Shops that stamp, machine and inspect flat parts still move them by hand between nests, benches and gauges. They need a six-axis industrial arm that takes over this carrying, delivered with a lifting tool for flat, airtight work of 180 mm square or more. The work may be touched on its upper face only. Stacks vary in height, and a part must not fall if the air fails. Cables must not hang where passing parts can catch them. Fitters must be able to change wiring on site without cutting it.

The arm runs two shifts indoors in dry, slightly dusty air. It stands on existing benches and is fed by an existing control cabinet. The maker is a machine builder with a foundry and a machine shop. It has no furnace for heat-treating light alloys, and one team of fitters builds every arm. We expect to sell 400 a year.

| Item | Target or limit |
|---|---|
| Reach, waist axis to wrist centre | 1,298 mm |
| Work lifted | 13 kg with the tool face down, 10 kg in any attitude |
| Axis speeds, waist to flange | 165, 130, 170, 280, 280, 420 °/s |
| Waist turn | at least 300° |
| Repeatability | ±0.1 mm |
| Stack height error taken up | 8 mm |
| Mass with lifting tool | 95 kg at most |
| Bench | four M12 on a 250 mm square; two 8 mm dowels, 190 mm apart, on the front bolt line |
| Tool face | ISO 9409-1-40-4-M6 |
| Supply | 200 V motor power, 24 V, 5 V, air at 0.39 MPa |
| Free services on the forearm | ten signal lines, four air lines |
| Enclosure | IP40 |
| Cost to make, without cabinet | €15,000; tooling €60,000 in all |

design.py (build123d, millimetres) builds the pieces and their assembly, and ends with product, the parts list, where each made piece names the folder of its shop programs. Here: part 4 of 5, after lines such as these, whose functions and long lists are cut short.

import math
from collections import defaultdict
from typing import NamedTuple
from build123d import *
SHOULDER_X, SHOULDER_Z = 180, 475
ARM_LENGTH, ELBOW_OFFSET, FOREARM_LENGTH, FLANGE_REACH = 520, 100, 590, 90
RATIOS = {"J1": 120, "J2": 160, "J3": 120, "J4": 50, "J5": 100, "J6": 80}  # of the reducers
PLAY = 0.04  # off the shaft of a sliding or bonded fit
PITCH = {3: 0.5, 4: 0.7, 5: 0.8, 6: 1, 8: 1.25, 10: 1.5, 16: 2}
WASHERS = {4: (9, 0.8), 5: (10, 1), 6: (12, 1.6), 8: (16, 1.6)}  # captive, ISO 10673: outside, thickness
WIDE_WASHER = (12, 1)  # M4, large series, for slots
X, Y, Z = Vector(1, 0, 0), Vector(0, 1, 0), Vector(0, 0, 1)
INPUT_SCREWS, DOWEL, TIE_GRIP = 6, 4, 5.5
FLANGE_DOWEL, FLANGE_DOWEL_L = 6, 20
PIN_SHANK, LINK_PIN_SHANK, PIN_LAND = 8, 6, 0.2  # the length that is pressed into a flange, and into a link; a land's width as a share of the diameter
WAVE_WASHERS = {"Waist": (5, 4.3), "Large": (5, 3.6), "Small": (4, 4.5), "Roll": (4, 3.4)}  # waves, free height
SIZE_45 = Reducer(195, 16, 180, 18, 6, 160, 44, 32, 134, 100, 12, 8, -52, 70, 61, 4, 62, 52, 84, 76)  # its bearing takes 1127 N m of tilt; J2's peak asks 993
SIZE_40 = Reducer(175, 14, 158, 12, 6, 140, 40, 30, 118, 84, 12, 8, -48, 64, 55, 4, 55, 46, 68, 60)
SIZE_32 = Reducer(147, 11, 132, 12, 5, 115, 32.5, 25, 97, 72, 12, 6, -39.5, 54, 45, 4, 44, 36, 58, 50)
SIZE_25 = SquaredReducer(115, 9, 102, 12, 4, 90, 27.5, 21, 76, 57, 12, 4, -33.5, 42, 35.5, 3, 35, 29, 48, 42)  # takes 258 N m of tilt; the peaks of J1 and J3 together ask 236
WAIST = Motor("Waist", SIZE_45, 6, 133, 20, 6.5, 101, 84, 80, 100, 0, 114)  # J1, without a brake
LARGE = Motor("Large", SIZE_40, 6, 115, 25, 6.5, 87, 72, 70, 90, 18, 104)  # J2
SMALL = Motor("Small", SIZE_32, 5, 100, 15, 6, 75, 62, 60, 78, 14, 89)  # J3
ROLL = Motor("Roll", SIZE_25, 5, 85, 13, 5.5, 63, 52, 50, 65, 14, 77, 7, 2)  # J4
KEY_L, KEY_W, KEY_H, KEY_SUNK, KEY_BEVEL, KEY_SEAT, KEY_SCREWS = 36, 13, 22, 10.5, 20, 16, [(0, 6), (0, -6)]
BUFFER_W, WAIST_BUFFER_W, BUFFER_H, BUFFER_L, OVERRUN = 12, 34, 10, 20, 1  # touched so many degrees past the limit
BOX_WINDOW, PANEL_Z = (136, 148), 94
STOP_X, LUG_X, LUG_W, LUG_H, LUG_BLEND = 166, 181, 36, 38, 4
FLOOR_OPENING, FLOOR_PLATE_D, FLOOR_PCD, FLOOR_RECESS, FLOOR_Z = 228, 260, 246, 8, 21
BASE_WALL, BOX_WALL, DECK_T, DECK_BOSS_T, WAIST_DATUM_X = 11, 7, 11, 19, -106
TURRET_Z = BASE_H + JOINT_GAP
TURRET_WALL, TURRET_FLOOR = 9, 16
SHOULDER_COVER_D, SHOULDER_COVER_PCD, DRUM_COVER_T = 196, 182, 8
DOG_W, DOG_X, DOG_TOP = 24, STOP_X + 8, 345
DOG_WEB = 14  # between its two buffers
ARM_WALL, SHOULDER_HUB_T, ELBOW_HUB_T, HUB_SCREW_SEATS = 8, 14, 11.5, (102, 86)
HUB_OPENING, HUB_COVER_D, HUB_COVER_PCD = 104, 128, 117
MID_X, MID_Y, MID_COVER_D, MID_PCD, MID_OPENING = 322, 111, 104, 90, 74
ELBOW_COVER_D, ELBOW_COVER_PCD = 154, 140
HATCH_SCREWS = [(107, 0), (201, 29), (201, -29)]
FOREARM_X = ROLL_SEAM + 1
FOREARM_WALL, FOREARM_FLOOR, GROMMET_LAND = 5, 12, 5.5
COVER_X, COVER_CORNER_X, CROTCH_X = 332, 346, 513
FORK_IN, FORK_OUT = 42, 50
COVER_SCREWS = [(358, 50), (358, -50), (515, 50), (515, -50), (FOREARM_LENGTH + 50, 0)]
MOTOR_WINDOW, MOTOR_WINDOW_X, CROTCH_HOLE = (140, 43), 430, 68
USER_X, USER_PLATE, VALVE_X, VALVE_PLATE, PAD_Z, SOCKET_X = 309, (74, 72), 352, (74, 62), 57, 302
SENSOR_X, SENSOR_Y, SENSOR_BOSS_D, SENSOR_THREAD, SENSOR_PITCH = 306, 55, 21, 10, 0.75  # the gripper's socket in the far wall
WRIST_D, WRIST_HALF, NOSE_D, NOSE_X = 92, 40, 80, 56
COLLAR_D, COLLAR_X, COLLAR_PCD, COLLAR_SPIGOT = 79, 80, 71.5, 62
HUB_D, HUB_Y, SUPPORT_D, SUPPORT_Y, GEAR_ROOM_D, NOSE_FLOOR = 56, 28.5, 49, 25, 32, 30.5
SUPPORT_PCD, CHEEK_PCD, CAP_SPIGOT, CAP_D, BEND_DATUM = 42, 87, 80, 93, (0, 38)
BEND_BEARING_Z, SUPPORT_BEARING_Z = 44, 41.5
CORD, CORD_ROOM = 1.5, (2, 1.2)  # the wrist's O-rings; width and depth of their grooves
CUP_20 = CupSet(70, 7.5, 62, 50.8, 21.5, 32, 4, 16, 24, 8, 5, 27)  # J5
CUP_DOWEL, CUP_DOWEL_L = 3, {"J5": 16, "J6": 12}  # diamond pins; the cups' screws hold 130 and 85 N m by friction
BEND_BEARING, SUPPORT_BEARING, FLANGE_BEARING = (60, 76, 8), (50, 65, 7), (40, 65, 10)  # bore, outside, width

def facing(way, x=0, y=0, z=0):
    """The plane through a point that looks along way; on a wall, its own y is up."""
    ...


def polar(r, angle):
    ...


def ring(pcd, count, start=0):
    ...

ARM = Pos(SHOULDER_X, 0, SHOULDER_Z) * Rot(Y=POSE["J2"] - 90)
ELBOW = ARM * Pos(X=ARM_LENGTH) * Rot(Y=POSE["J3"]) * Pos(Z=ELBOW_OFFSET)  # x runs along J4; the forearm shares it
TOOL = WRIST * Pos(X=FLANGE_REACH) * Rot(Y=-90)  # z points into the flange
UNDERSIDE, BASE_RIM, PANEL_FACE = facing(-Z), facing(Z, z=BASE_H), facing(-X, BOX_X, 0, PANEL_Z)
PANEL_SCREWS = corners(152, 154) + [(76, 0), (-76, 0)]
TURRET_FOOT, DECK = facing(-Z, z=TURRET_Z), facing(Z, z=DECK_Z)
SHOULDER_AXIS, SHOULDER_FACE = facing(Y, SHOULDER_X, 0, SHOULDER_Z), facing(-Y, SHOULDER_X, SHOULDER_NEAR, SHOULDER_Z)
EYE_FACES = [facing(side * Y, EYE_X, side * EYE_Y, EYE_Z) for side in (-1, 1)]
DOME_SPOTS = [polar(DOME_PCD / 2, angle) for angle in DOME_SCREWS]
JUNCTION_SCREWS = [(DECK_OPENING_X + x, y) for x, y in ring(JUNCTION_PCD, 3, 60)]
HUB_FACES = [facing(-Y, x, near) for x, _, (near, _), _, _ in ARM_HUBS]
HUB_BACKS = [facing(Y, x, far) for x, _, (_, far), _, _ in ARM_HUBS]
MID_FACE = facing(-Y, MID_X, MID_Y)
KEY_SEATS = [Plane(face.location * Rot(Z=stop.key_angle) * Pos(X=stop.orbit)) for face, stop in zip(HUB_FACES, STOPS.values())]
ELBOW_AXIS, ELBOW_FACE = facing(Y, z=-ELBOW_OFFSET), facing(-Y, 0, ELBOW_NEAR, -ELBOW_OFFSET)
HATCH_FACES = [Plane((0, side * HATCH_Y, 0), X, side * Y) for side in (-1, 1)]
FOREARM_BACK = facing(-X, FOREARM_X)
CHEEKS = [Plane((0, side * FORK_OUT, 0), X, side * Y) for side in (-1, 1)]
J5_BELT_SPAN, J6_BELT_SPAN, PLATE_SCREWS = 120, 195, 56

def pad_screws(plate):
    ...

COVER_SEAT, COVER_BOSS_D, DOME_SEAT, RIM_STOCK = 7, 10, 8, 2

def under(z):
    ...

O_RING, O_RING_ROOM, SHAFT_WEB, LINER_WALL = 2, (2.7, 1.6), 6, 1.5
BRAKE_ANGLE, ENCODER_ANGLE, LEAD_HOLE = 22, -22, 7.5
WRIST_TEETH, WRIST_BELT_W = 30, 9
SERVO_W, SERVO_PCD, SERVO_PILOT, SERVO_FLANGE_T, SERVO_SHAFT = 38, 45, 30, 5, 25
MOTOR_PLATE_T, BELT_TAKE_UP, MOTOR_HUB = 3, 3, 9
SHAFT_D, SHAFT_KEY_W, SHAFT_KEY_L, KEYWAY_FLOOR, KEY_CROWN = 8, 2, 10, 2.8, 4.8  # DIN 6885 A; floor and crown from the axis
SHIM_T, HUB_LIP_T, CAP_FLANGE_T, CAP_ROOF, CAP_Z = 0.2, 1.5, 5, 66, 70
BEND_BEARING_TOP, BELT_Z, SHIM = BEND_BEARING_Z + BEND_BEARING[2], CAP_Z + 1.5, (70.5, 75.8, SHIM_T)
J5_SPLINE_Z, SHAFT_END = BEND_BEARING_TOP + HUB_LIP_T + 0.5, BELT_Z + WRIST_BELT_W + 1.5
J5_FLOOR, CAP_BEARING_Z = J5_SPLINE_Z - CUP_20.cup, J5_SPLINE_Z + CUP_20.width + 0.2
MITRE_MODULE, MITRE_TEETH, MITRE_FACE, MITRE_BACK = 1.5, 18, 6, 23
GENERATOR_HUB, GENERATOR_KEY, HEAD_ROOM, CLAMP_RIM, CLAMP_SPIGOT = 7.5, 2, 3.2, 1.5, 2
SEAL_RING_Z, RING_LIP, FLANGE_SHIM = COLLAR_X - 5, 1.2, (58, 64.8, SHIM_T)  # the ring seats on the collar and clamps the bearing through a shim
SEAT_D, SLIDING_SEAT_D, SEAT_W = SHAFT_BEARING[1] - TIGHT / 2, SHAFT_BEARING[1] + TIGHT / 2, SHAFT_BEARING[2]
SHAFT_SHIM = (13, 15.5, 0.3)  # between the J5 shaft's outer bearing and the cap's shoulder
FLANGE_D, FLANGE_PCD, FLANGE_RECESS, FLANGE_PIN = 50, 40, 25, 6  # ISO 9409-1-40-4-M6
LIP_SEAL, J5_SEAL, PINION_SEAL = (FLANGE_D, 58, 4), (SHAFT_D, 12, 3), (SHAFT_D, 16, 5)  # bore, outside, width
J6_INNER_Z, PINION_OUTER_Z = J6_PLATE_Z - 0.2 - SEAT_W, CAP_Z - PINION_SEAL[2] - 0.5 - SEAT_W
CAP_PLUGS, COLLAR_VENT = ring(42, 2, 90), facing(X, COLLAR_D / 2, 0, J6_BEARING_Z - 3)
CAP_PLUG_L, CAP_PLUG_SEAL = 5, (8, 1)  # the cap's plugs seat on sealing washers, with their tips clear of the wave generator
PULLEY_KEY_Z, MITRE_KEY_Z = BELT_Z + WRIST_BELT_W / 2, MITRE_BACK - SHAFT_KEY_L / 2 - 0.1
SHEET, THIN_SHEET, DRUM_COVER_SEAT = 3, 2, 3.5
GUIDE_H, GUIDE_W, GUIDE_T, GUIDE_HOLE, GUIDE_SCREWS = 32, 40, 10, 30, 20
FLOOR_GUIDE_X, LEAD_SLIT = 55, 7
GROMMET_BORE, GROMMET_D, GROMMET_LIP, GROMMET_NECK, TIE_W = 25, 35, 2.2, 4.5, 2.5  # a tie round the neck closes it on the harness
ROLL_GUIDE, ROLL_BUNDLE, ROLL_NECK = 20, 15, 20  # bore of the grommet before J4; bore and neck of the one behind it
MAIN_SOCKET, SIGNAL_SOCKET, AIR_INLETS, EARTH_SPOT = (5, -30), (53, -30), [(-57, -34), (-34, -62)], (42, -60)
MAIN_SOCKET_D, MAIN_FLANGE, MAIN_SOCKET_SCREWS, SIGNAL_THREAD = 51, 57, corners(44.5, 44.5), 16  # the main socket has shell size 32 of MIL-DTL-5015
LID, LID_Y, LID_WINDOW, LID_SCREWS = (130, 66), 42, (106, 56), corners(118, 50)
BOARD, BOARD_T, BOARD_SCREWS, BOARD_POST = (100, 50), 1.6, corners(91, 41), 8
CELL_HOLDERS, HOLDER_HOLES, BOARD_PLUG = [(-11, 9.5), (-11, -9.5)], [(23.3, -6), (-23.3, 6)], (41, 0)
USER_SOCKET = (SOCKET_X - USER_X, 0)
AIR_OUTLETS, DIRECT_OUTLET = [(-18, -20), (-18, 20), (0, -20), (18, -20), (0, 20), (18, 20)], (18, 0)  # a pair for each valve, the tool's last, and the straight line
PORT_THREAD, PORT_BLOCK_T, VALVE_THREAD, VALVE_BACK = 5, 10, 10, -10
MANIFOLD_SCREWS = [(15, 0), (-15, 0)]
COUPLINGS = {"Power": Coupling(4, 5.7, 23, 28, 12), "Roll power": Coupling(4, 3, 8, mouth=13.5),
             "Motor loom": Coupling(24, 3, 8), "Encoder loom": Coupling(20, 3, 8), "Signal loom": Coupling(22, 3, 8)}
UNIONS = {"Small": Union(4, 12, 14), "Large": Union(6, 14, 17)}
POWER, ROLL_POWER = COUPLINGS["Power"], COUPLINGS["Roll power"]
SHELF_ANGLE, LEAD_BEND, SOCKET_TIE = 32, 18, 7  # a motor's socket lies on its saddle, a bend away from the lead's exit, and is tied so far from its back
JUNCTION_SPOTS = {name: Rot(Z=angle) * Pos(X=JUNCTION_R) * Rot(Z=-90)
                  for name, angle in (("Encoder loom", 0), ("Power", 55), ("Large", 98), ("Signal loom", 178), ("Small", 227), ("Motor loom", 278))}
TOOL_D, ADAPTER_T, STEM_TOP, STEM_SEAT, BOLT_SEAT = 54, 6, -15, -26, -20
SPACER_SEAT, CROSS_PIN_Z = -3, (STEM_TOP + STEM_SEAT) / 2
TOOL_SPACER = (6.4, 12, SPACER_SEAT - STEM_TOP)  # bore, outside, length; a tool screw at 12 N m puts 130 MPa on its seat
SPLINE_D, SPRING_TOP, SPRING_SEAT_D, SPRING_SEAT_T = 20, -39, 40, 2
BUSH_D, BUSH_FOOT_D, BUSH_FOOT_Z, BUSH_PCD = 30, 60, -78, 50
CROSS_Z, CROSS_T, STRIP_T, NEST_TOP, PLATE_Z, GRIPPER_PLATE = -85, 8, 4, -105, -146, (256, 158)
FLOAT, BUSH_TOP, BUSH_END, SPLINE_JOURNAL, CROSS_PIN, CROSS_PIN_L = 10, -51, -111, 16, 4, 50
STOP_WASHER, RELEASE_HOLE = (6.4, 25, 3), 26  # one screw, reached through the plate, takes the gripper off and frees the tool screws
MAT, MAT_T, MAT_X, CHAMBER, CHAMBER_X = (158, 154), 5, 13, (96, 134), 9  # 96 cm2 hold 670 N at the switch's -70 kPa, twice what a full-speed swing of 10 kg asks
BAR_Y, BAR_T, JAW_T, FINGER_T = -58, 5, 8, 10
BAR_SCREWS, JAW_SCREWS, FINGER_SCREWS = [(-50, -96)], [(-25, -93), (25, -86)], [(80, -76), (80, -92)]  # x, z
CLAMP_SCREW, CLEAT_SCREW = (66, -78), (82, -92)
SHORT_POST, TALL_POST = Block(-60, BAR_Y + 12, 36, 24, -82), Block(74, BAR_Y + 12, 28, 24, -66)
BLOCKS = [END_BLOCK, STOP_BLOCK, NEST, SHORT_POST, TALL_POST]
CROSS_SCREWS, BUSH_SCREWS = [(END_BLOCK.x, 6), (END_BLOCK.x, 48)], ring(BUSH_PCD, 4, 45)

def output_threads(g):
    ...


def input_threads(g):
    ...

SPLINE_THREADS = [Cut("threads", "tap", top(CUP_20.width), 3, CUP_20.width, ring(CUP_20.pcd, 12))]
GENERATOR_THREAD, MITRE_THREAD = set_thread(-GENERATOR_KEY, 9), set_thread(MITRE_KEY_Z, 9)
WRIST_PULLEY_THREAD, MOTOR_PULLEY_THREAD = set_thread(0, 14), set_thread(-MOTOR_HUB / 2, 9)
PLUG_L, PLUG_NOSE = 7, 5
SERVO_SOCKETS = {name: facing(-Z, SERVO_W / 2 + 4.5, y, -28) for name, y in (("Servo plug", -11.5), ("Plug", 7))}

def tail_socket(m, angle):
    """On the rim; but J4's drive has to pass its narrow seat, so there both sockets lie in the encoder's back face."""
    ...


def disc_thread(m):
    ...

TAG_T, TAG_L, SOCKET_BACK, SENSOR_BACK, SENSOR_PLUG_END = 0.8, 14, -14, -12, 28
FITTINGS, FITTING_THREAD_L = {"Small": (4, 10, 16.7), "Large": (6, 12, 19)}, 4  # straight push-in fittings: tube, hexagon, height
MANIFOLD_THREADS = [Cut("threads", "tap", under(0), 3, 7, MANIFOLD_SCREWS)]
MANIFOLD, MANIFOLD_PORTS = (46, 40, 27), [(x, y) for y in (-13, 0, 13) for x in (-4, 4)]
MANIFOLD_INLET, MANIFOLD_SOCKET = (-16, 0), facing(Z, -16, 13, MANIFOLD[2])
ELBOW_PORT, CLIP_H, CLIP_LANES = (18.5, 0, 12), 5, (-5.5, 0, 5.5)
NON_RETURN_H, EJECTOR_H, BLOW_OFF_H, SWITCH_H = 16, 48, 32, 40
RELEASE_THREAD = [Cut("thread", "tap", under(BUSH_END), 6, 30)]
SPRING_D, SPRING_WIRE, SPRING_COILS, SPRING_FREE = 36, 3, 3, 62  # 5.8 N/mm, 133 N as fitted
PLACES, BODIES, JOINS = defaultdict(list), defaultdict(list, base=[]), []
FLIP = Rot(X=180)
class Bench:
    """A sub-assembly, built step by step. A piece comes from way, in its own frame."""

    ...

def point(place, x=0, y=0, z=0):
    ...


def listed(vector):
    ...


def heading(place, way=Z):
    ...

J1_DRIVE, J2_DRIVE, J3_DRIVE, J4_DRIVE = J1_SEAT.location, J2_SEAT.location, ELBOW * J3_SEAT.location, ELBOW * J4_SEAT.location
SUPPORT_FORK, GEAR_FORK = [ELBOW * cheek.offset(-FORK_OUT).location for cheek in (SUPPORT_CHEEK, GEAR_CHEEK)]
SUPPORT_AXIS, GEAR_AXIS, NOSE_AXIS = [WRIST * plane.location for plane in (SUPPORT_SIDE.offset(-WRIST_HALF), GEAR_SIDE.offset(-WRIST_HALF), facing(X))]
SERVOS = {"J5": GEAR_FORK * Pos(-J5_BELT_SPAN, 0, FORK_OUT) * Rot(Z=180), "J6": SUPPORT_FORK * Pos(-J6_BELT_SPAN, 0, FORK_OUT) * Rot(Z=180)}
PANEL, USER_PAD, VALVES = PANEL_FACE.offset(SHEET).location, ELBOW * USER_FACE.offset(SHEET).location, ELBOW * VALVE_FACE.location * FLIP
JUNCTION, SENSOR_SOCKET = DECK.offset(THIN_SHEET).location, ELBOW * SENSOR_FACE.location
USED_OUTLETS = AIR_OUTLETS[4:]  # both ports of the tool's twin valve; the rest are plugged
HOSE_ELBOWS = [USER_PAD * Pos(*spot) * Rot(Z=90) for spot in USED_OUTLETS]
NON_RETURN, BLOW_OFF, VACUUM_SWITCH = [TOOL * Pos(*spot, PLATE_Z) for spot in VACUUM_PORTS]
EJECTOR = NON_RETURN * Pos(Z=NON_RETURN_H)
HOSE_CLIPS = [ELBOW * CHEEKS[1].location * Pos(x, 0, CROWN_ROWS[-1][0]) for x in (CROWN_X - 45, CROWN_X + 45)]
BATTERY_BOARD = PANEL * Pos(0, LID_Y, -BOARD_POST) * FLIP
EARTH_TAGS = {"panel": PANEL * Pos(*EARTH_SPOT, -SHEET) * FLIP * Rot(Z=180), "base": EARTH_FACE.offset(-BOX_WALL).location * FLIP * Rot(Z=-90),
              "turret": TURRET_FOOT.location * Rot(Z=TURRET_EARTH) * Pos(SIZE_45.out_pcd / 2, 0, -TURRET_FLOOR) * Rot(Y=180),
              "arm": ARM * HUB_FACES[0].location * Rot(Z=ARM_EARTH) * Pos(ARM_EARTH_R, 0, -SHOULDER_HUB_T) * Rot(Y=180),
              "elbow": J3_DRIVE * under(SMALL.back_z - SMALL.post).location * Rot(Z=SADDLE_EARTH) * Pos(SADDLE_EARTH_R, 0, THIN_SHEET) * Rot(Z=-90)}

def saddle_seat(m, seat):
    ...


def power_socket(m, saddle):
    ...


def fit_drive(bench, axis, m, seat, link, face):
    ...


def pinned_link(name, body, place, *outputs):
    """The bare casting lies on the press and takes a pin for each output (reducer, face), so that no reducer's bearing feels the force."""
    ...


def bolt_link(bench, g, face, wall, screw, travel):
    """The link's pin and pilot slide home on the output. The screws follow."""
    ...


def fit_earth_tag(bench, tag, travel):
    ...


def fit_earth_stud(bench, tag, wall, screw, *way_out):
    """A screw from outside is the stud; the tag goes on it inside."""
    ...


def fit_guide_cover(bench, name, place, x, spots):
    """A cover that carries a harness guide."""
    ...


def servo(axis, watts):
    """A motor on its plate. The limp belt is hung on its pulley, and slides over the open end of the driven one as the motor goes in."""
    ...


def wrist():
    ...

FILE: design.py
def fit_bend_gear(bench):
    """J5's hub, bearing and cup set go in through the far cheek. Both shaft bearings are pressed on the bench; shaft and cap then slide home."""
    at, spins, turns = GEAR_AXIS, "J5 input", GEAR_FORK * Rot(Z=90)
    output = Bench("J5 hub", "wrist")
    hub = output.fit("J5 hub", at)
    pilot = output.bearing("Shaft bearing", at * Pos(Z=J5_FLOOR - 2), spins)
    inner, outer = output.bearing("Bend bearing", at * Pos(Z=BEND_BEARING_Z), "wrist", -Z, outer="forearm")
    output.fit("J5 spacer ring", at, -Z)
    output.fit("J5 hub O-ring", at * Pos(Z=WRIST_HALF + CORD_ROOM[1] / 2), -Z)
    bench.mount(output, at)
    boss_top = at * Pos(Z=J5_FLOOR + CUP_20.boss_t)
    bench.diamond_pins("J5 cup dowel", at * Pos(Z=J5_FLOOR), CUP_20.dowels, bench.fit("J5 flexspline", at * Pos(Z=J5_SPLINE_Z), body="wrist"), -Z, Z, body="wrist")
    bench.screws("Cap screw M5x20", boss_top, CUP_20.screws, body="wrist")
    bench.fit("Gear cap O-ring", GEAR_FORK * Pos(Z=BEND_BEARING_Z + CORD_ROOM[1] / 2))
    bench.fit("Bearing shim", GEAR_FORK * Pos(Z=BEND_BEARING_TOP))  # picked so that the cap nips the outer ring by 0.03
    feed = Bench("J5 input", spins)
    shaft = feed.fit("J5 shaft", turns)
    feed.keyed_hub("J5 wave generator", turns * Pos(Z=J5_SPLINE_Z), Z, turns, J5_SPLINE_Z - GENERATOR_KEY)
    steady = feed.bearing("Shaft bearing", GEAR_FORK * Pos(Z=CAP_BEARING_Z), spins, outer="forearm")
    bench.mount(feed, at)
    cap = Bench("J5 gear cap", "forearm")
    lid = cap.fit("J5 gear cap", GEAR_FORK)
    cap.fit("J5 shaft seal", GEAR_FORK * Pos(Z=CAP_Z - J5_SEAL[2]), press=lid)
    cap.fit("Shaft shim", GEAR_FORK * Pos(Z=CAP_BEARING_Z + SEAT_W), -Z)  # picked to leave the shaft 0.02 to 0.07 of end play under the screwed-down cap
    cap.fit("J5 circular spline", GEAR_FORK * Pos(Z=J5_SPLINE_Z), -Z)
    cap.screws("Cap screw M3x10", GEAR_FORK * Pos(Z=CAP_ROOF), ring(CUP_20.pcd, 12))
    bench.mount(cap, at)
    bench.screws("Cap screw M3x12", GEAR_FORK * Pos(Z=FORK_OUT + CAP_FLANGE_T), ring(CHEEK_PCD, 8, 22.5))
    bench.screws("Grease plug", GEAR_FORK * Pos(Z=CAP_ROOF), CAP_PLUGS)
    JOINS.extend([*pair, "press"] for pair in ((inner, hub), (outer, lid), (pilot[1], hub), (steady[0], shaft)))


def fit_support(bench):
    """The hub with J6's pinion slides in through the near cheek's bearing, which lines it up and leaves it free along the axis."""
    at, spins = SUPPORT_AXIS, "J6 pinion"
    support = Bench("support hub", spins)
    hub = support.fit("Support hub", at, body="wrist")
    rings = [support.bearing("Shaft bearing", at * Pos(Z=MITRE_BACK), spins, -Z, outer="wrist")]
    shaft = support.fit("Pinion shaft", at)
    rings.append(support.bearing("Shaft bearing", at * Pos(Z=PINION_OUTER_Z), spins, outer="wrist"))
    support.fit("Pinion shaft seal", at * Pos(Z=CAP_Z - PINION_SEAL[2]), body="wrist", press=hub)
    support.keyed_hub("Mitre gear", at, -Z, at, MITRE_KEY_Z)
    support.fit("Support hub O-ring", at * Pos(Z=SUPPORT_Y - CORD_ROOM[1] / 2), -Z, body="wrist")
    bench.mount(support, at)
    bench.screws("Cap screw M3x30", at * Pos(Z=FORK_OUT), ring(SUPPORT_PCD, 6, 30), body="wrist")
    JOINS.extend(join for inner, outer in rings for join in ([inner, shaft, "press"], [outer, hub, "press"]))


def fit_wrist_motor(bench, axis, watts, driven, body):
    bench.keyed_hub("Wrist pulley", driven * Pos(Z=PULLEY_KEY_Z), Z, driven, PULLEY_KEY_Z, body, 80)
    bench.mount(servo(axis, watts), SERVOS[axis], travel=140)
    bench.screws("Wide sems M4x12", SERVOS[axis] * Pos(Z=MOTOR_PLATE_T), ring(PLATE_SCREWS, 2, 90))


def fit_socket(bench, place, wall, cap):
    socket = bench.fit("Signal socket", place)
    bench.fit("Socket nut", place * under(-wall).location)
    bench.fit("Signal plug", place * under(SOCKET_BACK).location, press=socket)
    bench.fit(cap, place, press=socket)


def fit_union(bench, size, place, wall):
    union = bench.fit(f"{size} bulkhead union", place)
    bench.fit(f"{size} union nut", place * under(-wall).location)
    return union


def junction():
    bench = Bench("junction", "turret")
    plate = bench.fit("Junction plate", DECK.location)
    for size in UNIONS:
        fit_union(bench, size, JUNCTION * JUNCTION_SPOTS[size], THIN_SHEET)
    grommet = bench.fit("Large grommet", DECK.location, snap=plate)
    bench.fit("Harness tie", JUNCTION * Pos(Z=1), tie=grommet)
    for name, spot in JUNCTION_SPOTS.items():
        if name in COUPLINGS:
            bench.fit(f"{name} plug", JUNCTION * spot, press=bench.fit(f"{name} socket", JUNCTION * spot, -Z, snap=plate))
    return bench


def connector_panel():
    panel, main = Bench("connector panel", "base"), PANEL * Pos(*MAIN_SOCKET)
    panel.fit("Connector panel", PANEL_FACE.location)
    inlet, direct = [PANEL * Pos(*spot) for spot in AIR_INLETS]
    union = fit_union(panel, "Large", direct * Rot(Z=90), SHEET)
    JOINS.append([*panel.unit({"Air valve knob": None, "Air valve": None}, inlet), "press"])
    panel.fit("Valve nut", inlet * under(-SHEET).location)
    panel.fit("Air cap", direct, press=union)
    fit_socket(panel, PANEL * Pos(*SIGNAL_SOCKET), SHEET, "Signal cap")
    fit_earth_stud(panel, EARTH_TAGS["panel"], SHEET, "Button screw M4x8")
    panel.cover("Main socket", main, 3, "Button screw M4x8", MAIN_SOCKET_SCREWS)
    return panel


def battery_lid():
    lid, place = Bench("battery lid", "base"), PANEL * Pos(0, LID_Y)
    lid.fit("Battery lid", place)
    lid.screws("Board post", place * FLIP, BOARD_SCREWS)
    lid.screws("Button screw M3x5", place * Pos(Z=THIN_SHEET), BOARD_SCREWS)
    lid.cover("Battery board", BATTERY_BOARD, BOARD_T, "Button screw M3x5", BOARD_SCREWS)
    return lid

def gripper():
    hand, bar = Bench("gripper", "gripper"), TOOL * facing(-Y, y=BAR_Y).location
    plate = hand.fit("Gripper plate", TOOL * Pos(Z=PLATE_Z - SHEET))
    for name, block in zip(("End block", "Stop block", "Centre block", "Short post", "Tall post"), BLOCKS):
        hand.fit(name, TOOL * block.place, travel=120)
        hand.screws("Button screw M4x10", TOOL * block.place * under(-SHEET).location, block.screws)
    hand.fit("Suction mat", TOOL * Pos(Z=PLATE_Z - SHEET - MAT_T), -Z, glue=plate)
    for name, place in (("Non-return valve", NON_RETURN), ("Ejector", EJECTOR), ("Blow-off valve", BLOW_OFF), ("Vacuum switch", VACUUM_SWITCH)):
        hand.fit(name, place, travel=120)
    hand.fit("Gripper spacer", TOOL * Pos(Z=NEST_TOP))
    hand.fit("Crosspiece", TOOL * Pos(Z=CROSS_Z - CROSS_T))
    hand.cover("Top strip", TOOL * Pos(Z=CROSS_Z), STRIP_T, "Button screw M4x20", CROSS_SCREWS)
    hand.cover("Gripper bush", TOOL, BUSH_FOOT_Z, "Cap screw M4x35", BUSH_SCREWS)
    hand.cover("Side bar", bar, BAR_T, "Cap screw M4x12", BAR_SCREWS + [CLAMP_SCREW])
    hand.cover("Side cleat", bar, STRIP_T, "Button screw M4x10", [CLEAT_SCREW])
    hand.fit("Side pad", bar * Pos(Z=-JAW_T), Y)
    hand.screws("Button screw M4x10", bar * Pos(Z=BAR_T), JAW_SCREWS)
    finger = bar * Pos(Z=-TALL_POST.width - FINGER_T)
    hand.fit("Hold-down finger", finger, Y)
    hand.screws("Cap screw M4x16", finger * FLIP, [(x, -z) for x, z in FINGER_SCREWS], 130)
    hand.fit("Float spring", TOOL * Pos(Z=BUSH_FOOT_Z))
    return hand


def robot():
    line = Bench("robot", "base")
    line.fit("Base", Pos())
    fit_drive(line, "J1", WAIST, J1_DRIVE, "turret", TURRET_FOOT.location)
    line.screws("Cap screw M16x25", BASE_RIM.location, [(-STOP_X, 0)])
    fit_guide_cover(line, "Bottom plate", UNDERSIDE.offset(-FLOOR_RECESS).location, -FLOOR_GUIDE_X, ring(FLOOR_PCD, 6))
    fit_earth_stud(line, EARTH_TAGS["base"], BOX_WALL, "Button screw M4x12", -120 * X)

    line.body = "turret"
    line.mount(pinned_link("Turret", "turret", Pos(), (SIZE_45, TURRET_FOOT)), Pos())
    bolt_link(line, SIZE_45, TURRET_FOOT.location, TURRET_FLOOR, "Sems M8x25", 320)
    fit_earth_tag(line, EARTH_TAGS["turret"], 320)
    for side in (-1, 1):
        line.fit("Waist stop buffer", facing(X, DOG_X - BUFFER_L, side * (DOG_WEB + WAIST_BUFFER_W) / 2, TURRET_Z + BUFFER_H / 2).location, side * X, glue="Turret-1")
    fit_drive(line, "J2", LARGE, J2_DRIVE, "arm", ARM * HUB_FACES[0].location)
    for face in EYE_FACES:
        line.fit("Eye bolt", face.location)

    line.body = "arm"
    arm = pinned_link("Upper arm", "arm", ARM, *zip((SIZE_40, SIZE_32), HUB_FACES))
    for seat in KEY_SEATS:
        arm.cover("Stop key", ARM * seat.offset(-KEY_SUNK).location, KEY_SEAT, "Cap screw M5x25", KEY_SCREWS)
    line.mount(arm, ARM, Y)
    bolt_link(line, SIZE_40, ARM * HUB_FACES[0].location, SHOULDER_HUB_T, "Sems M8x25", 130)
    fit_earth_tag(line, EARTH_TAGS["arm"], 130)

    elbow = Bench("elbow", "elbow")
    elbow.fit("Elbow housing", ELBOW)
    fit_drive(elbow, "J3", SMALL, J3_DRIVE, "arm", ARM * HUB_FACES[1].location)
    fit_drive(elbow, "J4", ROLL, J4_DRIVE, "forearm", ELBOW * FOREARM_BACK.location)
    line.mount(elbow, ARM, -Y)
    bolt_link(line, SIZE_32, ARM * HUB_FACES[1].location, ELBOW_HUB_T, "Sems M6x20", 130)

    line.body = "forearm"
    line.mount(pinned_link("Forearm", "forearm", ELBOW, (SIZE_25, FOREARM_BACK)), ELBOW, X)
    bolt_link(line, SIZE_25, ELBOW * FOREARM_BACK.location, FOREARM_FLOOR, "Sems M4x16", 400)
    floor = ELBOW * facing(X, FOREARM_X + FOREARM_FLOOR).location
    grommet = line.fit("Roll grommet", floor * Pos(Z=-GROMMET_LAND), travel=400, snap="Forearm-1")
    line.fit("Small harness tie", floor * Pos(Z=GROMMET_LIP + 1), travel=400, tie=grommet)
    line.fit("Blanking grommet", ELBOW * facing(X, CROTCH_X).location, travel=150, snap="Forearm-1")
    _, outer = line.bearing("Support bearing", SUPPORT_AXIS * Pos(Z=SUPPORT_BEARING_Z), "wrist", -Z, 110)  # pressed in through the far cheek
    JOINS.append([outer, "Forearm-1", "press"])
    line.mount(wrist(), ELBOW, X, 130)
    fit_bend_gear(line)
    fit_support(line)
    fit_wrist_motor(line, "J6", 100, SUPPORT_AXIS, "J6 pinion")
    fit_wrist_motor(line, "J5", 150, GEAR_FORK * Rot(Z=90), "J5 input")

    # The harness is drawn in, and the arm is closed from the base out.
    line.body = "base"
    line.mount(connector_panel(), PANEL)
    line.screws("Button screw M4x10", PANEL, PANEL_SCREWS)
    line.mount(battery_lid(), PANEL)
    line.screws("Button screw M3x5", PANEL * Pos(0, LID_Y, THIN_SHEET), LID_SCREWS)
    line.fit("Main plug", PANEL * Pos(*MAIN_SOCKET), press="Main socket-1")

    line.body = "turret"
    line.mount(junction(), JUNCTION, travel=180)
    line.screws("Button screw M4x10", JUNCTION, JUNCTION_SCREWS)
    line.cover("Turret dome", DECK.location, DOME_SEAT, "Cap screw M4x16", DOME_SPOTS)
    line.cover("Shoulder cover", SHOULDER_FACE.location, DRUM_COVER_SEAT, "Cap screw M4x10", ring(SHOULDER_COVER_PCD, 3, 90))

    line.body = "arm"
    for back in HUB_BACKS:
        line.cover("Hub cover", ARM * back.location, SHEET, "Button screw M4x10", ring(HUB_COVER_PCD, 4, 45))
    fit_guide_cover(line, "Mid cover", ARM * MID_FACE.location, 0, ring(MID_PCD, 4, 45))

    line.body = "elbow"
    line.cover("Elbow cover", ELBOW * ELBOW_FACE.location, DRUM_COVER_SEAT, "Cap screw M4x10", ring(ELBOW_COVER_PCD, 3, 90))
    for face in HATCH_FACES:
        line.cover("Elbow hatch", ELBOW * face.location, SHEET, "Cap screw M4x10", HATCH_SCREWS)

    line.body = "forearm"
    valves, user = Bench("valves", "forearm"), Bench("user plate", "forearm")
    valves.fit("Valve plate", VALVES * FLIP)
    valves.fit("Valve plug", VALVES * MANIFOLD_SOCKET.location, press=valves.fit("Valve manifold", VALVES))
    valves.screws("Button screw M3x8", VALVES * under(-SHEET).location, MANIFOLD_SCREWS)
    user.fit("User plate", USER_PAD * Pos(Z=-SHEET))
    fit_socket(user, USER_PAD * Pos(*USER_SOCKET), PORT_BLOCK_T, "User cap")
    for size, spots in (("Large", [DIRECT_OUTLET]), ("Small", AIR_OUTLETS)):
        user.screws(f"{size} push-in fitting", USER_PAD * under(-PORT_BLOCK_T).location, spots)
    user.screws("Set screw M5x5", USER_PAD, [spot for spot in [*AIR_OUTLETS, DIRECT_OUTLET] if spot not in USED_OUTLETS])  # with thread sealant
    sensor = line.fit("Sensor socket", SENSOR_SOCKET)
    plug = line.copy("Sensor plug", SENSOR_SOCKET * under(SENSOR_BACK).location)
    line.steps.append({"put": [plug], "path": [heading(ELBOW, move) for move in (-30 * Y, 100 * Z)]})
    JOINS.append([plug, sensor, "press"])
    for bench, place, plate in ((valves, VALVES * under(-SHEET).location, VALVE_PLATE), (user, USER_PAD, USER_PLATE)):
        line.mount(bench, place)
        line.screws("Button screw M3x8", place, pad_screws(plate))
    for cheek in CHEEKS:
        line.cover("Wrist cover", ELBOW * cheek.location, COVER_SEAT, "Cap screw M3x12", COVER_SCREWS)
    for place in HOSE_ELBOWS:
        line.fit("Push-in elbow", place)
    line.fit("Switch plug", SENSOR_SOCKET)
    for place in HOSE_CLIPS:
        line.fit("Hose clip", place, glue="Wrist cover-2")

    line.body = "flange"
    adapter = Bench("adapter", "flange")
    seats = adapter.fit("Tool adapter", TOOL)
    adapter.diamond_pins("Flange pin", TOOL, [(FLANGE_PCD / 2, 0)], seats, Z, -Z)
    JOINS.extend([spacer, seats, "glue"] for spacer in adapter.screws("Tool spacer", TOOL * under(SPACER_SEAT).location, ring(FLANGE_PCD, 4, 45)))
    line.mount(adapter, TOOL, -Z)
    stem = Bench("stem", "flange")
    hub = stem.fit("Gripper stem", TOOL)
    stem.fit("Spline shaft", TOOL, -Z, press=hub)
    stem.fit("Cross pin", TOOL * facing(X, z=CROSS_PIN_Z).location, press=hub)
    line.mount(stem, TOOL, -Z)
    line.screws("Cap screw M6x30", TOOL * under(BOLT_SEAT).location, ring(FLANGE_PCD, 4, 45), 130)
    line.fit("Spring seat", TOOL, -Z, 100)
    line.mount(gripper(), TOOL, -Z, 100)
    line.cover("Stop washer", TOOL * under(BUSH_END).location, STOP_WASHER[2], "Cap screw M6x30", [(0, 0)])  # long enough to let the spring down
    return line


# ================================================================ harness
class Corner(NamedTuple):
    body: str
    at: Vector


def on(body, place, *spots):
    return [Corner(body, point(place, *spot)) for spot in spots]


INNER_LANES, OUTER_LANES, SOCKET_RIM, JUNCTION_BOW = (5.3, 8), (9.8, 13), 17, 31  # radius and count of each ring of leads
# The harness is in two lengths, which plug together on the junction plate under the dome. Each leg ends where leads branch off.
# It is tied only at the base's guide, the junction, J2's saddle, the upper arm's guide, J3's saddle and the forearm's grommet, and lies in
# slack bows between them, so that J1 to J4 twist 0.5, 0.6, 0.4 and 0.4 m of loose leads. Every lead of the arm's length has a plug at
# both ends, and the outer plugs pass the cable tubes: with the ties opened, it is drawn back out of any drive, and nothing is cut.
BASE_LEGS = {"panel": on("base", PANEL, (*MAIN_SOCKET, SOCKET_BACK), (*MAIN_SOCKET, -60)),
             "turret": on("base", Pos(), (-100, 0, 40), (0, 0, 40)) + on("turret", Pos(), (0, 0, 395)),
             "junction": on("turret", JUNCTION, (0, 0, JUNCTION_BOW))}
ARM_LEGS = {"arm": on("turret", Pos(), (40, -72, 350), (75, -72, 350), (122, -74, 422), (SHOULDER_X, -94, SHOULDER_Z)) + on("arm", ARM, (0, 172, 0)),
            "J3": on("arm", ARM, (75, 171, 20), (170, 158, -36), (260, 143, 0), (375, 143, 0), (440, 136, 28), (ARM_LENGTH, 138, 0)) + on("elbow", ELBOW, (0, -73, -ELBOW_OFFSET)),
            "J4": on("elbow", ELBOW, (20, -54, -42)),
            "forearm": on("elbow", ELBOW, (20, 0, 0)) + on("forearm", ELBOW, (SOCKET_X, 0, 0))}


def trunk(legs):
    return [corner for leg in legs.values() for corner in leg]


ENDS = {name: trunk(legs).index(leg[-1]) + 1 for legs in (BASE_LEGS, ARM_LEGS) for name, leg in legs.items()}


def lane(legs, radius, angle):
    """One lead's way along a trunk, which crosses its joints on their axes."""
    middle = trunk(legs)
    at = middle[0].at + Vector(0, *polar(radius, angle))
    way = [Corner(middle[0].body, at)]
    for before, corner, after in zip(middle, middle[1:], middle[2:] + [None]):
        along = (corner.at - before.at).normalized()
        mitre = along + (after.at - corner.at).normalized() if after else along
        at += along * (corner.at - at).dot(mitre) / along.dot(mitre)
        way.append(Corner(corner.body, at))
    return way


def lanes_round(legs, radius, count):
    return [lane(legs, radius, 360 * k / count) for k in range(count)]


def cable(d, colour, way):
    """Straight runs, with a bend of four diameters at each corner where there is room."""
    legs = [b.at - a.at for a, b in zip(way, way[1:])]
    ways = [leg.normalized() for leg in legs]
    needs = [0, *[4 * d * math.tan(math.radians(a.get_angle(b)) / 2) + 2 for a, b in zip(ways, ways[1:])], 0]
    room = [min(1, 0.95 * leg.length / (a + b or 1)) for leg, a, b in zip(legs, needs, needs[1:])]
    stations = [(*way[0], ways[0])]
    for k, (body, at) in enumerate(way[1:-1], 1):
        reach = needs[k] * min(room[k - 1], room[k])
        stations += [(body, at - ways[k - 1] * reach, ways[k - 1]), (body, at + ways[k] * reach, ways[k])]
    return {"d": d, "finish": f"{colour} plastic", "through": [[body, listed(at), listed(along)] for body, at, along in [*stations, (*way[-1], ways[-1])]]}


def into(body, plug, run_in=20):
    return on(body, plug, (0, 0, PLUG_L + run_in), (0, 0, PLUG_L))


def branch(lanes, leg, way):
    """Takes the free lane that passes nearest to the way on."""
    end = ENDS[leg]
    nearest = min(lanes, key=lambda free: (free[end - 1].at - way[0].at).cross((free[end - 1].at - free[end - 2].at).normalized()).length)
    lanes.remove(nearest)
    return nearest[:end] + way


class Lead(NamedTuple):
    d: float
    colour: str
    way: list
    junction: str = ""  # the coupling or union at which it is parted


def drive_leads(lanes, leg, m, seat, body, u_turn=(), via=()):
    """To the winding's plug, the encoder and the brake. u_turn: how far beside and above a lying plug its lead comes along. via: a corner for each."""
    power = power_socket(m, saddle_seat(m, seat))
    if m is ROLL:
        leads = [Lead(4, "orange", on(body, power, (0, 0, ROLL_POWER.front + 30), (0, 0, ROLL_POWER.front)), "Motor loom")]
    else:
        bend = POWER.front + LEAD_BEND - 1
        leads = [Lead(5, "orange", on(body, power, (*u_turn, bend), (0, 0, bend), (0, 0, POWER.front)), "Power")]
    for colour, angle, z, loom in [("white", ENCODER_ANGLE, m.back_z - m.brake_t, "Encoder loom")] + [("black", BRAKE_ANGLE, m.back_z, "Motor loom")] * bool(m.brake_t):
        *spot, mouth = tail_socket(m, angle).origin
        leads.append(Lead(4, colour, on(body, seat, (*spot, m.tail_z - 36), (*spot, z + mouth - PLUG_L)), loom))
    return [lead._replace(way=branch(lanes, leg, [*via[k:k + 1], *lead.way])) for k, lead in enumerate(leads)]


def winding_tail(m, seat, body):
    """From the winding to the back of its socket."""
    d, backs = (4, [ROLL_POWER.back]) if m is ROLL else (5, [POWER.back - LEAD_BEND, POWER.back])
    return Lead(d, "orange", on(body, seat, (*m.lead, m.stack_foot - m.winding)) + on(body, power_socket(m, saddle_seat(m, seat)), *[(0, 0, z) for z in backs]))


def earth_tail():
    """From the earth pole of J3's socket to the stud on its saddle."""
    socket, pole = power_socket(SMALL, saddle_seat(SMALL, J3_DRIVE)), (-4.5, -POWER.pitch / 2)
    return Lead(3, "green", on("elbow", socket, (*pole, POWER.back), (*pole, POWER.back - LEAD_BEND)) + on("elbow", EARTH_TAGS["elbow"], (TAG_L, 0, 2)))


def earth_lead(lanes, body):
    """Leaves the trunk on the joint's axis, level with its tag."""
    tag = on(body, EARTH_TAGS[body], (TAG_L, 0, 2))
    *way, before, after, _ = branch(lanes, body, tag)
    along = (after.at - before.at).normalized()
    return Lead(3, "green", [*way, before, Corner(body, before.at + along * (tag[0].at - before.at).dot(along)), *tag], "Motor loom")


def tool_leads():
    """Along the far cover to the ejector, the blow-off valve and the vacuum switch. Their loop lets J5 bend and J6 wind them once round the stem."""
    reach, _, height = ELBOW_PORT
    starts = [on("forearm", elbow, ELBOW_PORT, (reach + 22, 0, height)) for elbow in HOSE_ELBOWS[::-1]] + [on("forearm", SENSOR_SOCKET, (0, 0, SENSOR_PLUG_END), (0, 0, SENSOR_PLUG_END + 18))]
    ends = [(EJECTOR, EJECTOR_H, "blue"), (BLOW_OFF, BLOW_OFF_H, "blue"), (VACUUM_SWITCH, SWITCH_H, "grey")]
    return [Lead(4, colour, start + on("forearm", HOSE_CLIPS[0], (-50, side, CLIP_H)) + on("forearm", HOSE_CLIPS[1], (60, side, CLIP_H))
                 + on("wrist", TOOL, (105 - side, 210, 115 - side / 2), (110 - side, 200, 45)) + on("gripper", end, (0, 0, high + 100), (0, 0, high)))
            for start, (end, high, colour), side in zip(starts, ends, CLIP_LANES)]


def arm_leads():
    """From the turret to the elbow's two drives and the forearm."""
    inner, outer = lanes_round(ARM_LEGS, *INNER_LANES), lanes_round(ARM_LEGS, *OUTER_LANES)
    elbow = ARM_LEGS["J3"][-1].at  # the six leads that end in the elbow lie at the sides of its tight bend
    outer.sort(key=lambda way: abs(way[ENDS["J3"] - 1].at.Y - elbow.Y))
    leads = [*drive_leads(outer[:3], "J4", ROLL, J4_DRIVE, "elbow"), *drive_leads(outer[3:6], "J3", SMALL, J3_DRIVE, "elbow", (-33, 17)), earth_lead(outer[6:], "arm")]
    ends = [Lead(4, "grey", on("forearm", USER_PAD, (*USER_SOCKET, SOCKET_BACK - PLUG_L - 10), (*USER_SOCKET, SOCKET_BACK - PLUG_L)), "Signal loom"),
            Lead(4, "grey", into("forearm", SENSOR_SOCKET * under(SENSOR_BACK).location, 10), "Signal loom"),
            Lead(4, "blue", on("forearm", VALVES, (*MANIFOLD_INLET, PAD_Z - INNER_LANES[0]), (*MANIFOLD_INLET, MANIFOLD[2])), "Small"),
            Lead(4, "grey", into("forearm", VALVES * MANIFOLD_SOCKET.location, 18), "Signal loom")]
    for socket, colour, loom in zip(SERVO_SOCKETS.values(), ("orange", "white"), ("Motor loom", "Encoder loom")):
        plugs, apart = {axis: place * socket.location for axis, place in SERVOS.items()}, socket.origin.Y
        ends += [Lead(4, colour, on("forearm", ELBOW, (332, -26, apart), (365, -26, 35 + apart), (422, -26, 35 + apart)) + into("forearm", plugs["J5"], 26), loom),
                 Lead(4, colour, on("forearm", ELBOW, (335, 26, -apart)) + into("forearm", plugs["J6"], 40), loom)]
    direct = on("forearm", USER_PAD, (*DIRECT_OUTLET, -PAD_Z - SHEET), (*DIRECT_OUTLET, -PORT_BLOCK_T - FITTINGS["Large"][2]))
    return [*leads, *[end._replace(way=branch(inner, "forearm", end.way)) for end in ends], Lead(6, "blue", lane(ARM_LEGS, 0, 0)[:-1] + direct, "Large")]


def parted_leads(lanes):
    """Each lead of the arm starts under the junction plate. Its mate comes up through the plate's middle and bows over into the plug."""
    leads, whole = [], arm_leads()
    inlets = {"Large": (AIR_INLETS[1], UNIONS["Large"].back), "Small": (AIR_INLETS[0], VALVE_BACK), "Signal loom": (SIGNAL_SOCKET, SOCKET_BACK - PLUG_L)}
    for name in sorted(JUNCTION_SPOTS, key=lambda name: name != "Power"):  # its thick lead takes an outer lane
        place, joint, loom = JUNCTION * JUNCTION_SPOTS[name], (COUPLINGS | UNIONS)[name], [lead for lead in whole if lead.junction == name]
        for k, lead in enumerate(loom):
            x = 6 * (k - (len(loom) - 1) / 2)
            bow = on("turret", place, (x, 0, JUNCTION_BOW), (x, 0, joint.front))
            way = branch([lane(BASE_LEGS, 0, 0)] if name == "Large" else lanes, "junction", bow)
            if name in inlets and not k:
                spot, back = inlets[name]
                way = on("base", PANEL, (*spot, back), (*spot, -45)) + way[2:]
            leads += [lead._replace(way=way), lead._replace(way=on("turret", place, (x, 0, joint.back), (x, 0, -65)) + lead.way[1:])]
    return leads


def harness():
    outer, barrel = lanes_round(BASE_LEGS, *OUTER_LANES), (TAG_L, 0, 2)
    leads = [Lead(18, "black", on("base", PANEL, (*MAIN_SOCKET, 82), (*MAIN_SOCKET, 128), (MAIN_SOCKET[0], 8 - PANEL_Z, 176))), *tool_leads(),
             *drive_leads(outer, "turret", LARGE, J2_DRIVE, "turret", (35, 0), on("turret", Pos(), (82, -40, 412), (82, -52, 402), (82, -46, 407))), earth_lead(outer, "turret"),
             *drive_leads(outer, "panel", WAIST, J1_DRIVE, "base", (40, 10)),
             *[winding_tail(*drive) for drive in ((WAIST, J1_DRIVE, "base"), (LARGE, J2_DRIVE, "turret"), (SMALL, J3_DRIVE, "elbow"), (ROLL, J4_DRIVE, "elbow"))], earth_tail(),
             *parted_leads(outer + lanes_round(BASE_LEGS, *INNER_LANES)),
             Lead(3, "green", lane(BASE_LEGS, SOCKET_RIM, 300)[:2] + on("base", EARTH_TAGS["panel"], (26, 0, 60 - SHEET), (26, 0, 2), barrel)),
             Lead(3, "green", lane(BASE_LEGS, SOCKET_RIM, 180)[:2] + on("base", EARTH_TAGS["base"], (40, 0, 2), barrel)),
             Lead(3, "red", lane(BASE_LEGS, SOCKET_RIM, 120)[:2] + on("base", BATTERY_BOARD, (*BOARD_PLUG, 60 - BOARD_POST), (*BOARD_PLUG, BOARD_T)))]
    mouth = -PORT_BLOCK_T - FITTINGS["Small"][2]
    for port, outlet in zip(MANIFOLD_PORTS, AIR_OUTLETS):
        leads.append(Lead(4, "blue", on("forearm", VALVES, (*port, MANIFOLD[2]), (*port, PAD_Z)) + on("forearm", USER_PAD, (*outlet, mouth - 14), (*outlet, mouth))))
    return [cable(lead.d, lead.colour, lead.way) for lead in leads]


# ================================================================ bill of materials
WHITE = "#e9e6df paint"
MADE = {
    ("aluminium A356", WHITE): ["Base", "Turret", "Turret dome", "Upper arm", "Elbow housing", "Forearm", "Wrist housing", "Wrist cover"],  # all sent out for T6 before machining
    ("aluminium 6061-T6", WHITE): ["Shoulder cover", "Elbow cover", "User plate"],
    ("aluminium 5052-H32", WHITE): ["Hub cover", "Mid cover", "Elbow hatch", "Valve plate"],
    ("steel DC01", "dark grey paint"): ["Connector panel", "Battery lid"],
    ("steel DC01", "zinc steel"): ["Bottom plate", "Motor plate", "Waist harness saddle", "Large harness saddle", "Small harness saddle", "Roll harness saddle", "Junction plate"],
    ("aluminium 6061-T6", "aluminium"): ["Waist motor housing", "Large motor housing", "Small motor housing", "Roll motor housing", "Support hub",
        "J6 input plate", "Harness guide", "Tool adapter", "Gripper plate", "Crosspiece", "End block", "Stop block", "Centre block", "Short post", "Tall post",
        "Side bar"],
    ("aluminium 6061-T6", "black paint"): ["Gripper spacer", "Side pad", "Side cleat", "Top strip", "Hold-down finger"],
    ("steel C45", "steel"): ["J5 shaft", "Pinion shaft", "J6 shaft", "J5 spacer ring"],
    ("steel C45", "blackened steel"): ["Waist rotor shaft", "Large rotor shaft", "Small rotor shaft", "Roll rotor shaft", "Stop key", "J2 stop segment", "J3 stop segment", "J5 hub",
        "J5 gear cap", "Wrist collar", "Collar ring", "Bearing clamp disc", "Tool flange"],
    ("stainless steel 303", "stainless steel"): ["Gripper stem", "Spring seat"],
    ("aluminium 1050-H14", "aluminium"): ["Stop buffer", "Waist stop buffer"],
    ("phenolic laminate", "brown plastic"): ["Waist winding liner", "Large winding liner", "Small winding liner", "Roll winding liner"],
    ("foam", "grey foam"): ["Suction mat"],
    ("PA6", "white plastic"): ["Waist cable tube", "Large cable tube", "Small cable tube", "Roll cable tube"],
    ("FR4", "green plastic"): ["Battery board"],
}
# Cap screws are class 12.9. All threads but the earth points' go in with thread-locker
SCREW_STANDARDS = {"Cap": ("ISO4762", "blackened steel"), "Button": ("ISO7380", "stainless steel"), "Set": ("ISO4026", "blackened steel")}


def thread(d, low, high, male=False, pitch=None):
    return {"male": male, "d": d, "pitch": pitch or PITCH[d], "from": [0, 0, high], "to": [0, 0, low]}


def threads(cuts):
    return [{**thread(c.size, 0, 0), "from": listed(point(c.plane.location, *spot)), "to": listed(point(c.plane.location, *spot, -c.depth))} for c in cuts for spot in c.spots]


def bought(what, grams, material="alloy steel 42CrMo4", finish="steel", tapped=()):
    return {"bought": what, "grams": grams, "material": material, "finish": finish, **({"threads": list(tapped)} if tapped else {})}


def standoff(length):
    return bought(f"hexagon standoff M4 x {length}, male and female", round(length / 3), "free-cutting steel 11SMnPb30", "zinc steel", [thread(4, -8, 0, True), thread(4, length - 10, length)])


def dowel(d, length):
    return bought(f"hardened dowel pin ISO 8734 {d} x {length}", round(0.006 * d * d * length, 1), "bearing steel 100Cr6")


def diamond_pin(d, length):
    return bought(f"hardened diamond locating pin {d} x {length}, shank p6, head {d - PLAY:g}", round(0.005 * d * d * length, 1), "bearing steel 100Cr6")

def bill():
    pieces = {name: {"folder": name.lower().replace(" ", "_").replace("-", "_"), "material": material, "finish": finish} for (material, finish), names in MADE.items() for name in names}
    for name in PLACES:
        if " screw M" in name:
            kind, _, size = name.split()
            pieces[name] = {"bought": f"{SCREW_STANDARDS[kind][0]} {size}", "finish": SCREW_STANDARDS[kind][1]}
    # The hollow reducers are the high-torque grade, 1.3 times the standard rating in the same case, and are ordered with their dowel and tie holes, counterbores and flats.
    for axis, size, g, rated, grams in (("J1", 45, SIZE_45, 523, (6800, 2000, 860)), ("J2", 40, SIZE_40, 382, (5240, 1540, 660)),
                                        ("J3", 32, SIZE_32, 178, (2900, 870, 340)), ("J4", 25, SIZE_25, 51, (1400, 420, 200))):
        what = f"hollow strain wave reducer unit, size {size}, {RATIOS[axis]}:1, {rated} N m, with crossed roller bearing and seals"
        for part, mass, cuts in zip(("housing", "output", "input"), grams, ([], output_threads(g), input_threads(g))):
            pieces[f"{axis} reducer {part}"] = bought(what, mass, tapped=threads(cuts))
    for axis, size, grams, cuts in (("J5", 20, (130, 56, 84), SPLINE_THREADS), ("J6", 17, (75, 30, 45), [])):
        what = f"strain wave reducer cup set, size {size}, {RATIOS[axis]}:1, with keyed bore and dowel holes, greased"
        for part, mass, taps in zip(("circular spline", "flexspline", "wave generator"), grams, (cuts, [], GENERATOR_THREAD)):
            pieces[f"{axis} {part}"] = bought(what, mass, tapped=threads(taps))
    for m, torque, holds, watts, grams in ((WAIST, 4.6, 0, 0, (580, 245, 370, 0, 0, 105, 55)), (LARGE, 4.3, 5, 12, (550, 185, 365, 640, 85, 90, 45)),
                                           (SMALL, 2.4, 3, 12, (255, 125, 175, 370, 60, 65, 35)), (ROLL, 1.4, 1.5, 7, (165, 85, 120, 280, 45, 50, 28))):
        motor, brake = f"frameless servo motor {m.stator_d} x {m.stack}, 200 V, {torque} N m", f"hollow spring-applied brake 24 V {watts} W, {holds} N m"
        encoder = f"hollow multi-turn absolute encoder 5 V, 17 bit, bore {m.journal - 2}"
        parts = [("stator", motor, "electrical steel M270-35A", "steel"), ("end winding", motor, "copper", "copper"), ("magnet ring", motor, "steel C45", "nickel"),
                 ("brake", brake, "steel C45", "zinc steel"), ("brake disc", brake, "steel C45", "blackened steel"),
                 ("encoder", encoder, "aluminium 6061-T6", "black paint"), ("encoder disc", encoder, "stainless steel 430", "stainless steel")]
        pieces |= {f"{m.size} {part}": bought(what, mass, material, finish) for (part, what, material, finish), mass in zip(parts, grams) if mass}
        pieces[f"{m.size} encoder disc"]["threads"] = threads(disc_thread(m))
        waves, free = WAVE_WASHERS[m.size]
        pieces |= {f"{m.size} O-ring": {"bought": f"ORING {m.gear.body_d}x{O_RING}"},
                   f"{m.size} wave washer": bought(f"wave spring washer for a {m.bearing_d} mm bearing bore, {waves} waves, free height {free}, 100 N", 4, "spring steel"),
                   f"{m.size} saddle post": standoff(m.post)}
    for watts, grams in ((150, (400, 130)), (100, (310, 100))):
        what = f"AC servo motor {SERVO_W} square, 200 V {watts} W, with keyed shaft, 24 V brake and absolute encoder"
        pieces |= {f"Servo {watts} W stator": bought(what, grams[0], "aluminium 6061-T6", "black paint"), f"Servo {watts} W rotor": bought(what, grams[1]),
                   f"Servo {watts} W brake": bought(what, 170, finish="black paint"), f"Servo {watts} W encoder": bought(what, 40, "PBT-GF30", "black plastic")}
    # The waist's tail bearing runs too fast for rubbing seals; 2RZ seals leave a gap.
    for name, kind, sizes, grams in (("Waist tail", "2RZ creep-free ball", WAIST.bearing, 155), ("Large tail", "creep-free ball", LARGE.bearing, 140), ("Small tail", "creep-free ball", SMALL.bearing, 105),
                                     ("Roll tail", "creep-free ball", ROLL.bearing, 52), ("Support", "C4 ball", SUPPORT_BEARING, 52), ("Bend", "crossed roller", BEND_BEARING, 90), ("Flange", "crossed roller", FLANGE_BEARING, 150)):
        what = f"sealed {kind} bearing " + " x ".join(map(str, sizes))
        pieces |= {f"{name} bearing {part} ring": bought(what, share * grams, "bearing steel 100Cr6") for part, share in (("inner", 0.4), ("outer", 0.6))}
    for axis, length, grams in (("J5", 330, 8), ("J6", 480, 11)):
        pieces[f"{axis} belt"] = bought(f"timing belt HTD {length}-3M-{WRIST_BELT_W}", grams, "rubber CR", "black rubber")
    light, brass, valve = ("aluminium 6061-T6", "aluminium"), ("brass C360", "nickel"), "panel-mounted air shut-off valve with filter and brass neck, 0.7 MPa"
    rubber = ("rubber EPDM", "black rubber")
    for name, c in COUPLINGS.items():
        for half in ("socket", "plug"):
            pieces[f"{name} {half}"] = bought(f"latching wire-to-wire {half}, 2 x {c.poles // 2} poles at {c.pitch} mm, 600 V {c.amps} A", round(c.poles * c.pitch ** 2 / 25), "PA6", "black plastic")
    for size, u in UNIONS.items():
        pieces |= {f"{size} bulkhead union": bought(f"push-in bulkhead union M{u.thread} x 1 for {u.tube} mm air tube", 4 * u.tube, *brass, [thread(u.thread, u.back + 3, 0, True, 1)]),
                   f"{size} union nut": bought(f"panel nut M{u.thread} x 1", u.tube / 2, *brass, [thread(u.thread, 0, 4, pitch=1)]),
                   f"{size} push-in fitting": bought(f"straight push-in fitting M{PORT_THREAD} for {u.tube} mm air tube", 2 * u.tube - 1, *brass, [thread(PORT_THREAD, -FITTING_THREAD_L, 0, True)])}
    foot = thread(PORT_THREAD, -SHEET, 0, True)
    spline = f"preloaded ball spline {SPLINE_D} with flanged nut, 74 N m, shaft ends to order"
    return pieces | {
        "Shaft bearing inner ring": {"bought": "BEARING 688"},
        "Shaft bearing outer ring": {"bought": "BEARING 688"},
        "Plug": bought("keyed encoder plug, 6 poles, 30 V 1 A", 1, "PA6", "white plastic"),
        "Brake plug": bought("latching brake plug, 2 poles, 50 V 3 A", 1, "PA6", "black plastic"),
        "Valve plug": bought("latching valve plug, 7 poles, 50 V 1 A", 1, "PA6", "grey plastic"),
        "Servo plug": bought("latching motor plug, 8 ways at 3 mm, 2 left empty before the brake pair, 250 V 5 A", 2, "PA6", "black plastic"),
        "Signal plug": bought("keyed signal plug, 10 poles, 30 V 1 A", 2, "PA6", "grey plastic"),
        "Sensor plug": bought("keyed signal plug, 3 poles, 30 V 1 A", 1, "PA6", "grey plastic"),
        "Sensor socket": bought("screw-in circular socket M8 A, 3 poles, 60 V 3 A", 6, *brass, [thread(SENSOR_THREAD, SENSOR_BACK, 0, True, SENSOR_PITCH), thread(8, -4, 3, pitch=1)]),
        "Switch plug": bought("moulded cable plug M8 A, 3 poles, 60 V 3 A", 5, "PA6", "black plastic", [thread(8, -3.5, 3, True, 1)]),
        "Wrist motor pulley": bought(f"flanged timing pulley HTD 3M, {WRIST_TEETH} teeth, keyed bore 8", 23, *light, threads(MOTOR_PULLEY_THREAD)),
        "Wrist pulley": bought(f"plain timing pulley HTD 3M, {WRIST_TEETH} teeth, keyed bore 8", 15, *light, threads(WRIST_PULLEY_THREAD)),
        "Mitre gear": bought(f"hardened and ground mitre gear, module {MITRE_MODULE}, {MITRE_TEETH} teeth, keyed bore 8", 27, tapped=threads(MITRE_THREAD)),
        "Shaft key": bought(f"parallel key DIN6885 A {SHAFT_KEY_W} x {SHAFT_KEY_W} x {SHAFT_KEY_L}", 0.3, "steel C45"),
        **{name: bought("shaft seal " + " x ".join(map(str, sizes)), grams, "rubber NBR", "black rubber")
           for name, sizes, grams in (("Lip seal", LIP_SEAL, 5), ("J5 shaft seal", J5_SEAL, 0.4), ("Pinion shaft seal", PINION_SEAL, 1.5))},
        **{f"{name} O-ring": {"bought": f"ORING {bore}x{CORD}"} for name, bore in (("Gear cap", BEND_BEARING[1]), ("J5 hub", HUB_D), ("Support hub", GEAR_ROOM_D), ("Collar", COLLAR_SPIGOT))},
        "Bearing shim": bought("shim ring " + " x ".join(map(str, SHIM)), 0.9, "spring steel"),
        "Flange shim": bought("shim ring " + " x ".join(map(str, FLANGE_SHIM)), 1, "spring steel"),
        "Shaft shim": bought("shim ring " + " x ".join(map(str, SHAFT_SHIM)), 0.1, "spring steel"),
        "Main socket": bought("flanged circular socket, shell 32, 20 power poles 250 V 15 A and 41 signal poles 50 V 5 A", 170, "aluminium 6061-T6", "black paint"),
        "Main plug": bought("circular plug of the controller cable, shell 32, 20 power poles 250 V 15 A and 41 signal poles 50 V 5 A", 280, "aluminium 6061-T6", "black paint"),
        "Signal socket": bought("circular socket M16, 10 poles, 30 V 1 A", 22, *brass, [thread(SIGNAL_THREAD, SOCKET_BACK, 0, True, 1)]),
        "Socket nut": bought("panel nut M16 x 1", 3, *brass, [thread(SIGNAL_THREAD, 0, 3, pitch=1)]),
        "Signal cap": bought("push-on socket cap 31", 12, "PP", "#d8b020 plastic"),
        "User cap": bought("push-on socket cap 25", 4, "PP", "#c0281e plastic"),
        "Valve nut": bought(f"panel nut M{VALVE_THREAD} x 1", 2, *brass, [thread(VALVE_THREAD, 0, 3, pitch=1)]),
        "Air cap": bought("push-in blanking cap", 6, "PP", "orange plastic"),
        "Air valve": bought(valve, 60, "PBT-GF30", "black plastic", [thread(VALVE_THREAD, VALVE_BACK, 0, True, 1)]),
        "Air valve knob": bought(valve, 5, "ABS", "#c0281e plastic"),
        "Valve manifold": bought("manifold of two 5/2 double-solenoid valves and one twin 3/2 valve, its ejector half normally open and the other normally closed, 24 V 0.5 W", 110, *light, threads(MANIFOLD_THREADS)),
        "Ring terminal": bought("earth ring terminal M4", 1, "copper", "tin"),
        "Lock washer": bought("toothed lock washer DIN 6798 M4", 0.2, "spring steel", "zinc steel"),
        "Eye bolt": bought("eye bolt DIN 580 M10", 110, "steel C45", "zinc steel", [thread(10, -17, 0, True)]),
        "Board post": bought(f"hexagon standoff M3 x {BOARD_POST}", 1, *brass, [thread(3, 0, BOARD_POST)]),
        **{f"Sems M{d}x{length}": bought(f"cap screw M{d} x {length}, class 12.9, with captive hardened washer", grams, finish="blackened steel", tapped=[thread(d, WASHERS[d][1] - length, 0, True)])
           for d, length, grams in ((4, 16, 2.6), (6, 20, 7.5), (8, 25, 17))},
        "Wide sems M4x12": bought(f"cap screw M4 x 12, class 12.9, with captive hardened washer {WIDE_WASHER[0]} across", 2.7, finish="blackened steel", tapped=[thread(4, WIDE_WASHER[1] - 12, 0, True)]),
        "Grease plug": bought(f"seal screw M4 x {CAP_PLUG_L} with captive sealing washer", 1.7, finish="blackened steel", tapped=[thread(4, CAP_PLUG_SEAL[1] - CAP_PLUG_L, 0, True)]),
        "Earth nut": {"bought": "ISO4032 M4"},
        **{f"{size} grommet": bought(f"necked rubber grommet for a {GUIDE_HOLE} mm hole, {GUIDE_HOLE} x {bore}, 2 mm panel", grams, *rubber) | {"flexible": True}
           for size, bore, grams in (("Large", GROMMET_BORE, 4.2), ("Small", ROLL_GUIDE, 6))},
        "Guide bush": bought(f"necked rubber cable bush {GUIDE_HOLE} x {GROMMET_BORE} x {GUIDE_T}", 6, *rubber),
        "Roll grommet": bought(f"necked rubber grommet for a {SIZE_25.way} mm hole, {SIZE_25.way} x {ROLL_BUNDLE}", 15, *rubber),
        **{name: bought(f"releasable nylon harness tie, {TIE_W} wide, closed on {d:g} mm", 0.4, "PA6", "black plastic") | {"flexible": True}
           for name, d in (("Harness tie", GROMMET_D), ("Small harness tie", ROLL_NECK), ("Socket tie", POWER.width))},
        "Push-in elbow": bought(f"swivel push-in elbow with brass M{PORT_THREAD} stud for 4 mm air tube", 5, "PBT-GF30", "light grey plastic", [thread(PORT_THREAD, -FITTING_THREAD_L, 0, True)]),
        "Hose clip": bought("self-adhesive clip for three 4 mm tubes", 1.5, "PA6", "white plastic"),
        "Ejector": bought("in-line vacuum ejector M5, 0.7 mm nozzle, -85 kPa and 10 l/min at 0.35 MPa", 12, *light, [foot]),
        "Non-return valve": bought("soft-seated vacuum non-return valve M5, opens at 2 kPa", 8, *brass, [foot, thread(PORT_THREAD, NON_RETURN_H - 5, NON_RETURN_H)]),
        "Blow-off valve": bought("sprung check valve M5 with 4 mm push-in port, opens at 0.15 MPa", 11, *brass, [foot]),
        "Vacuum switch": bought("electronic vacuum sensor M5, 24 V 20 mA, switching output set to -70 kPa, with 1 m lead", 14, *brass, [foot]),
        "Spline shaft": bought(spline, 215, "bearing steel 100Cr6", tapped=threads(RELEASE_THREAD)),
        "Gripper bush": bought(spline, 280, "bearing steel 100Cr6"),
        "Stop washer": bought("shaft end washer " + " x ".join(map(str, STOP_WASHER)), 11, "steel C45", "blackened steel"),
        "Tool spacer": bought("hardened and ground spacer sleeve " + " x ".join(map(str, TOOL_SPACER)), 7.5),
        "Blanking grommet": bought(f"blanking grommet {CROTCH_HOLE}", 14, "rubber EPDM", "light grey plastic"),
        "Output diamond pin": diamond_pin(DOWEL, DOWEL + LINK_PIN_SHANK),
        "Flange diamond pin": diamond_pin(FLANGE_DOWEL, FLANGE_DOWEL_L),
        "Flange dowel": dowel(FLANGE_DOWEL, FLANGE_DOWEL_L),
        **{f"{axis} cup dowel": diamond_pin(CUP_DOWEL, length) for axis, length in CUP_DOWEL_L.items()},
        "Flange pin": diamond_pin(FLANGE_PIN, 22),
        "Cross pin": bought(f"slotted spring pin ISO 8752 {CROSS_PIN} x {CROSS_PIN_L}", 3, "spring steel", "blackened steel"),
        "Float spring": bought(f"compression spring, wire {SPRING_WIRE}, {SPRING_D} mean diameter, {SPRING_COILS} active coils, free length {SPRING_FREE}", 28, "spring steel"),
    }


def copies(name, piece):
    return [place * piece for place in PLACES[name]]
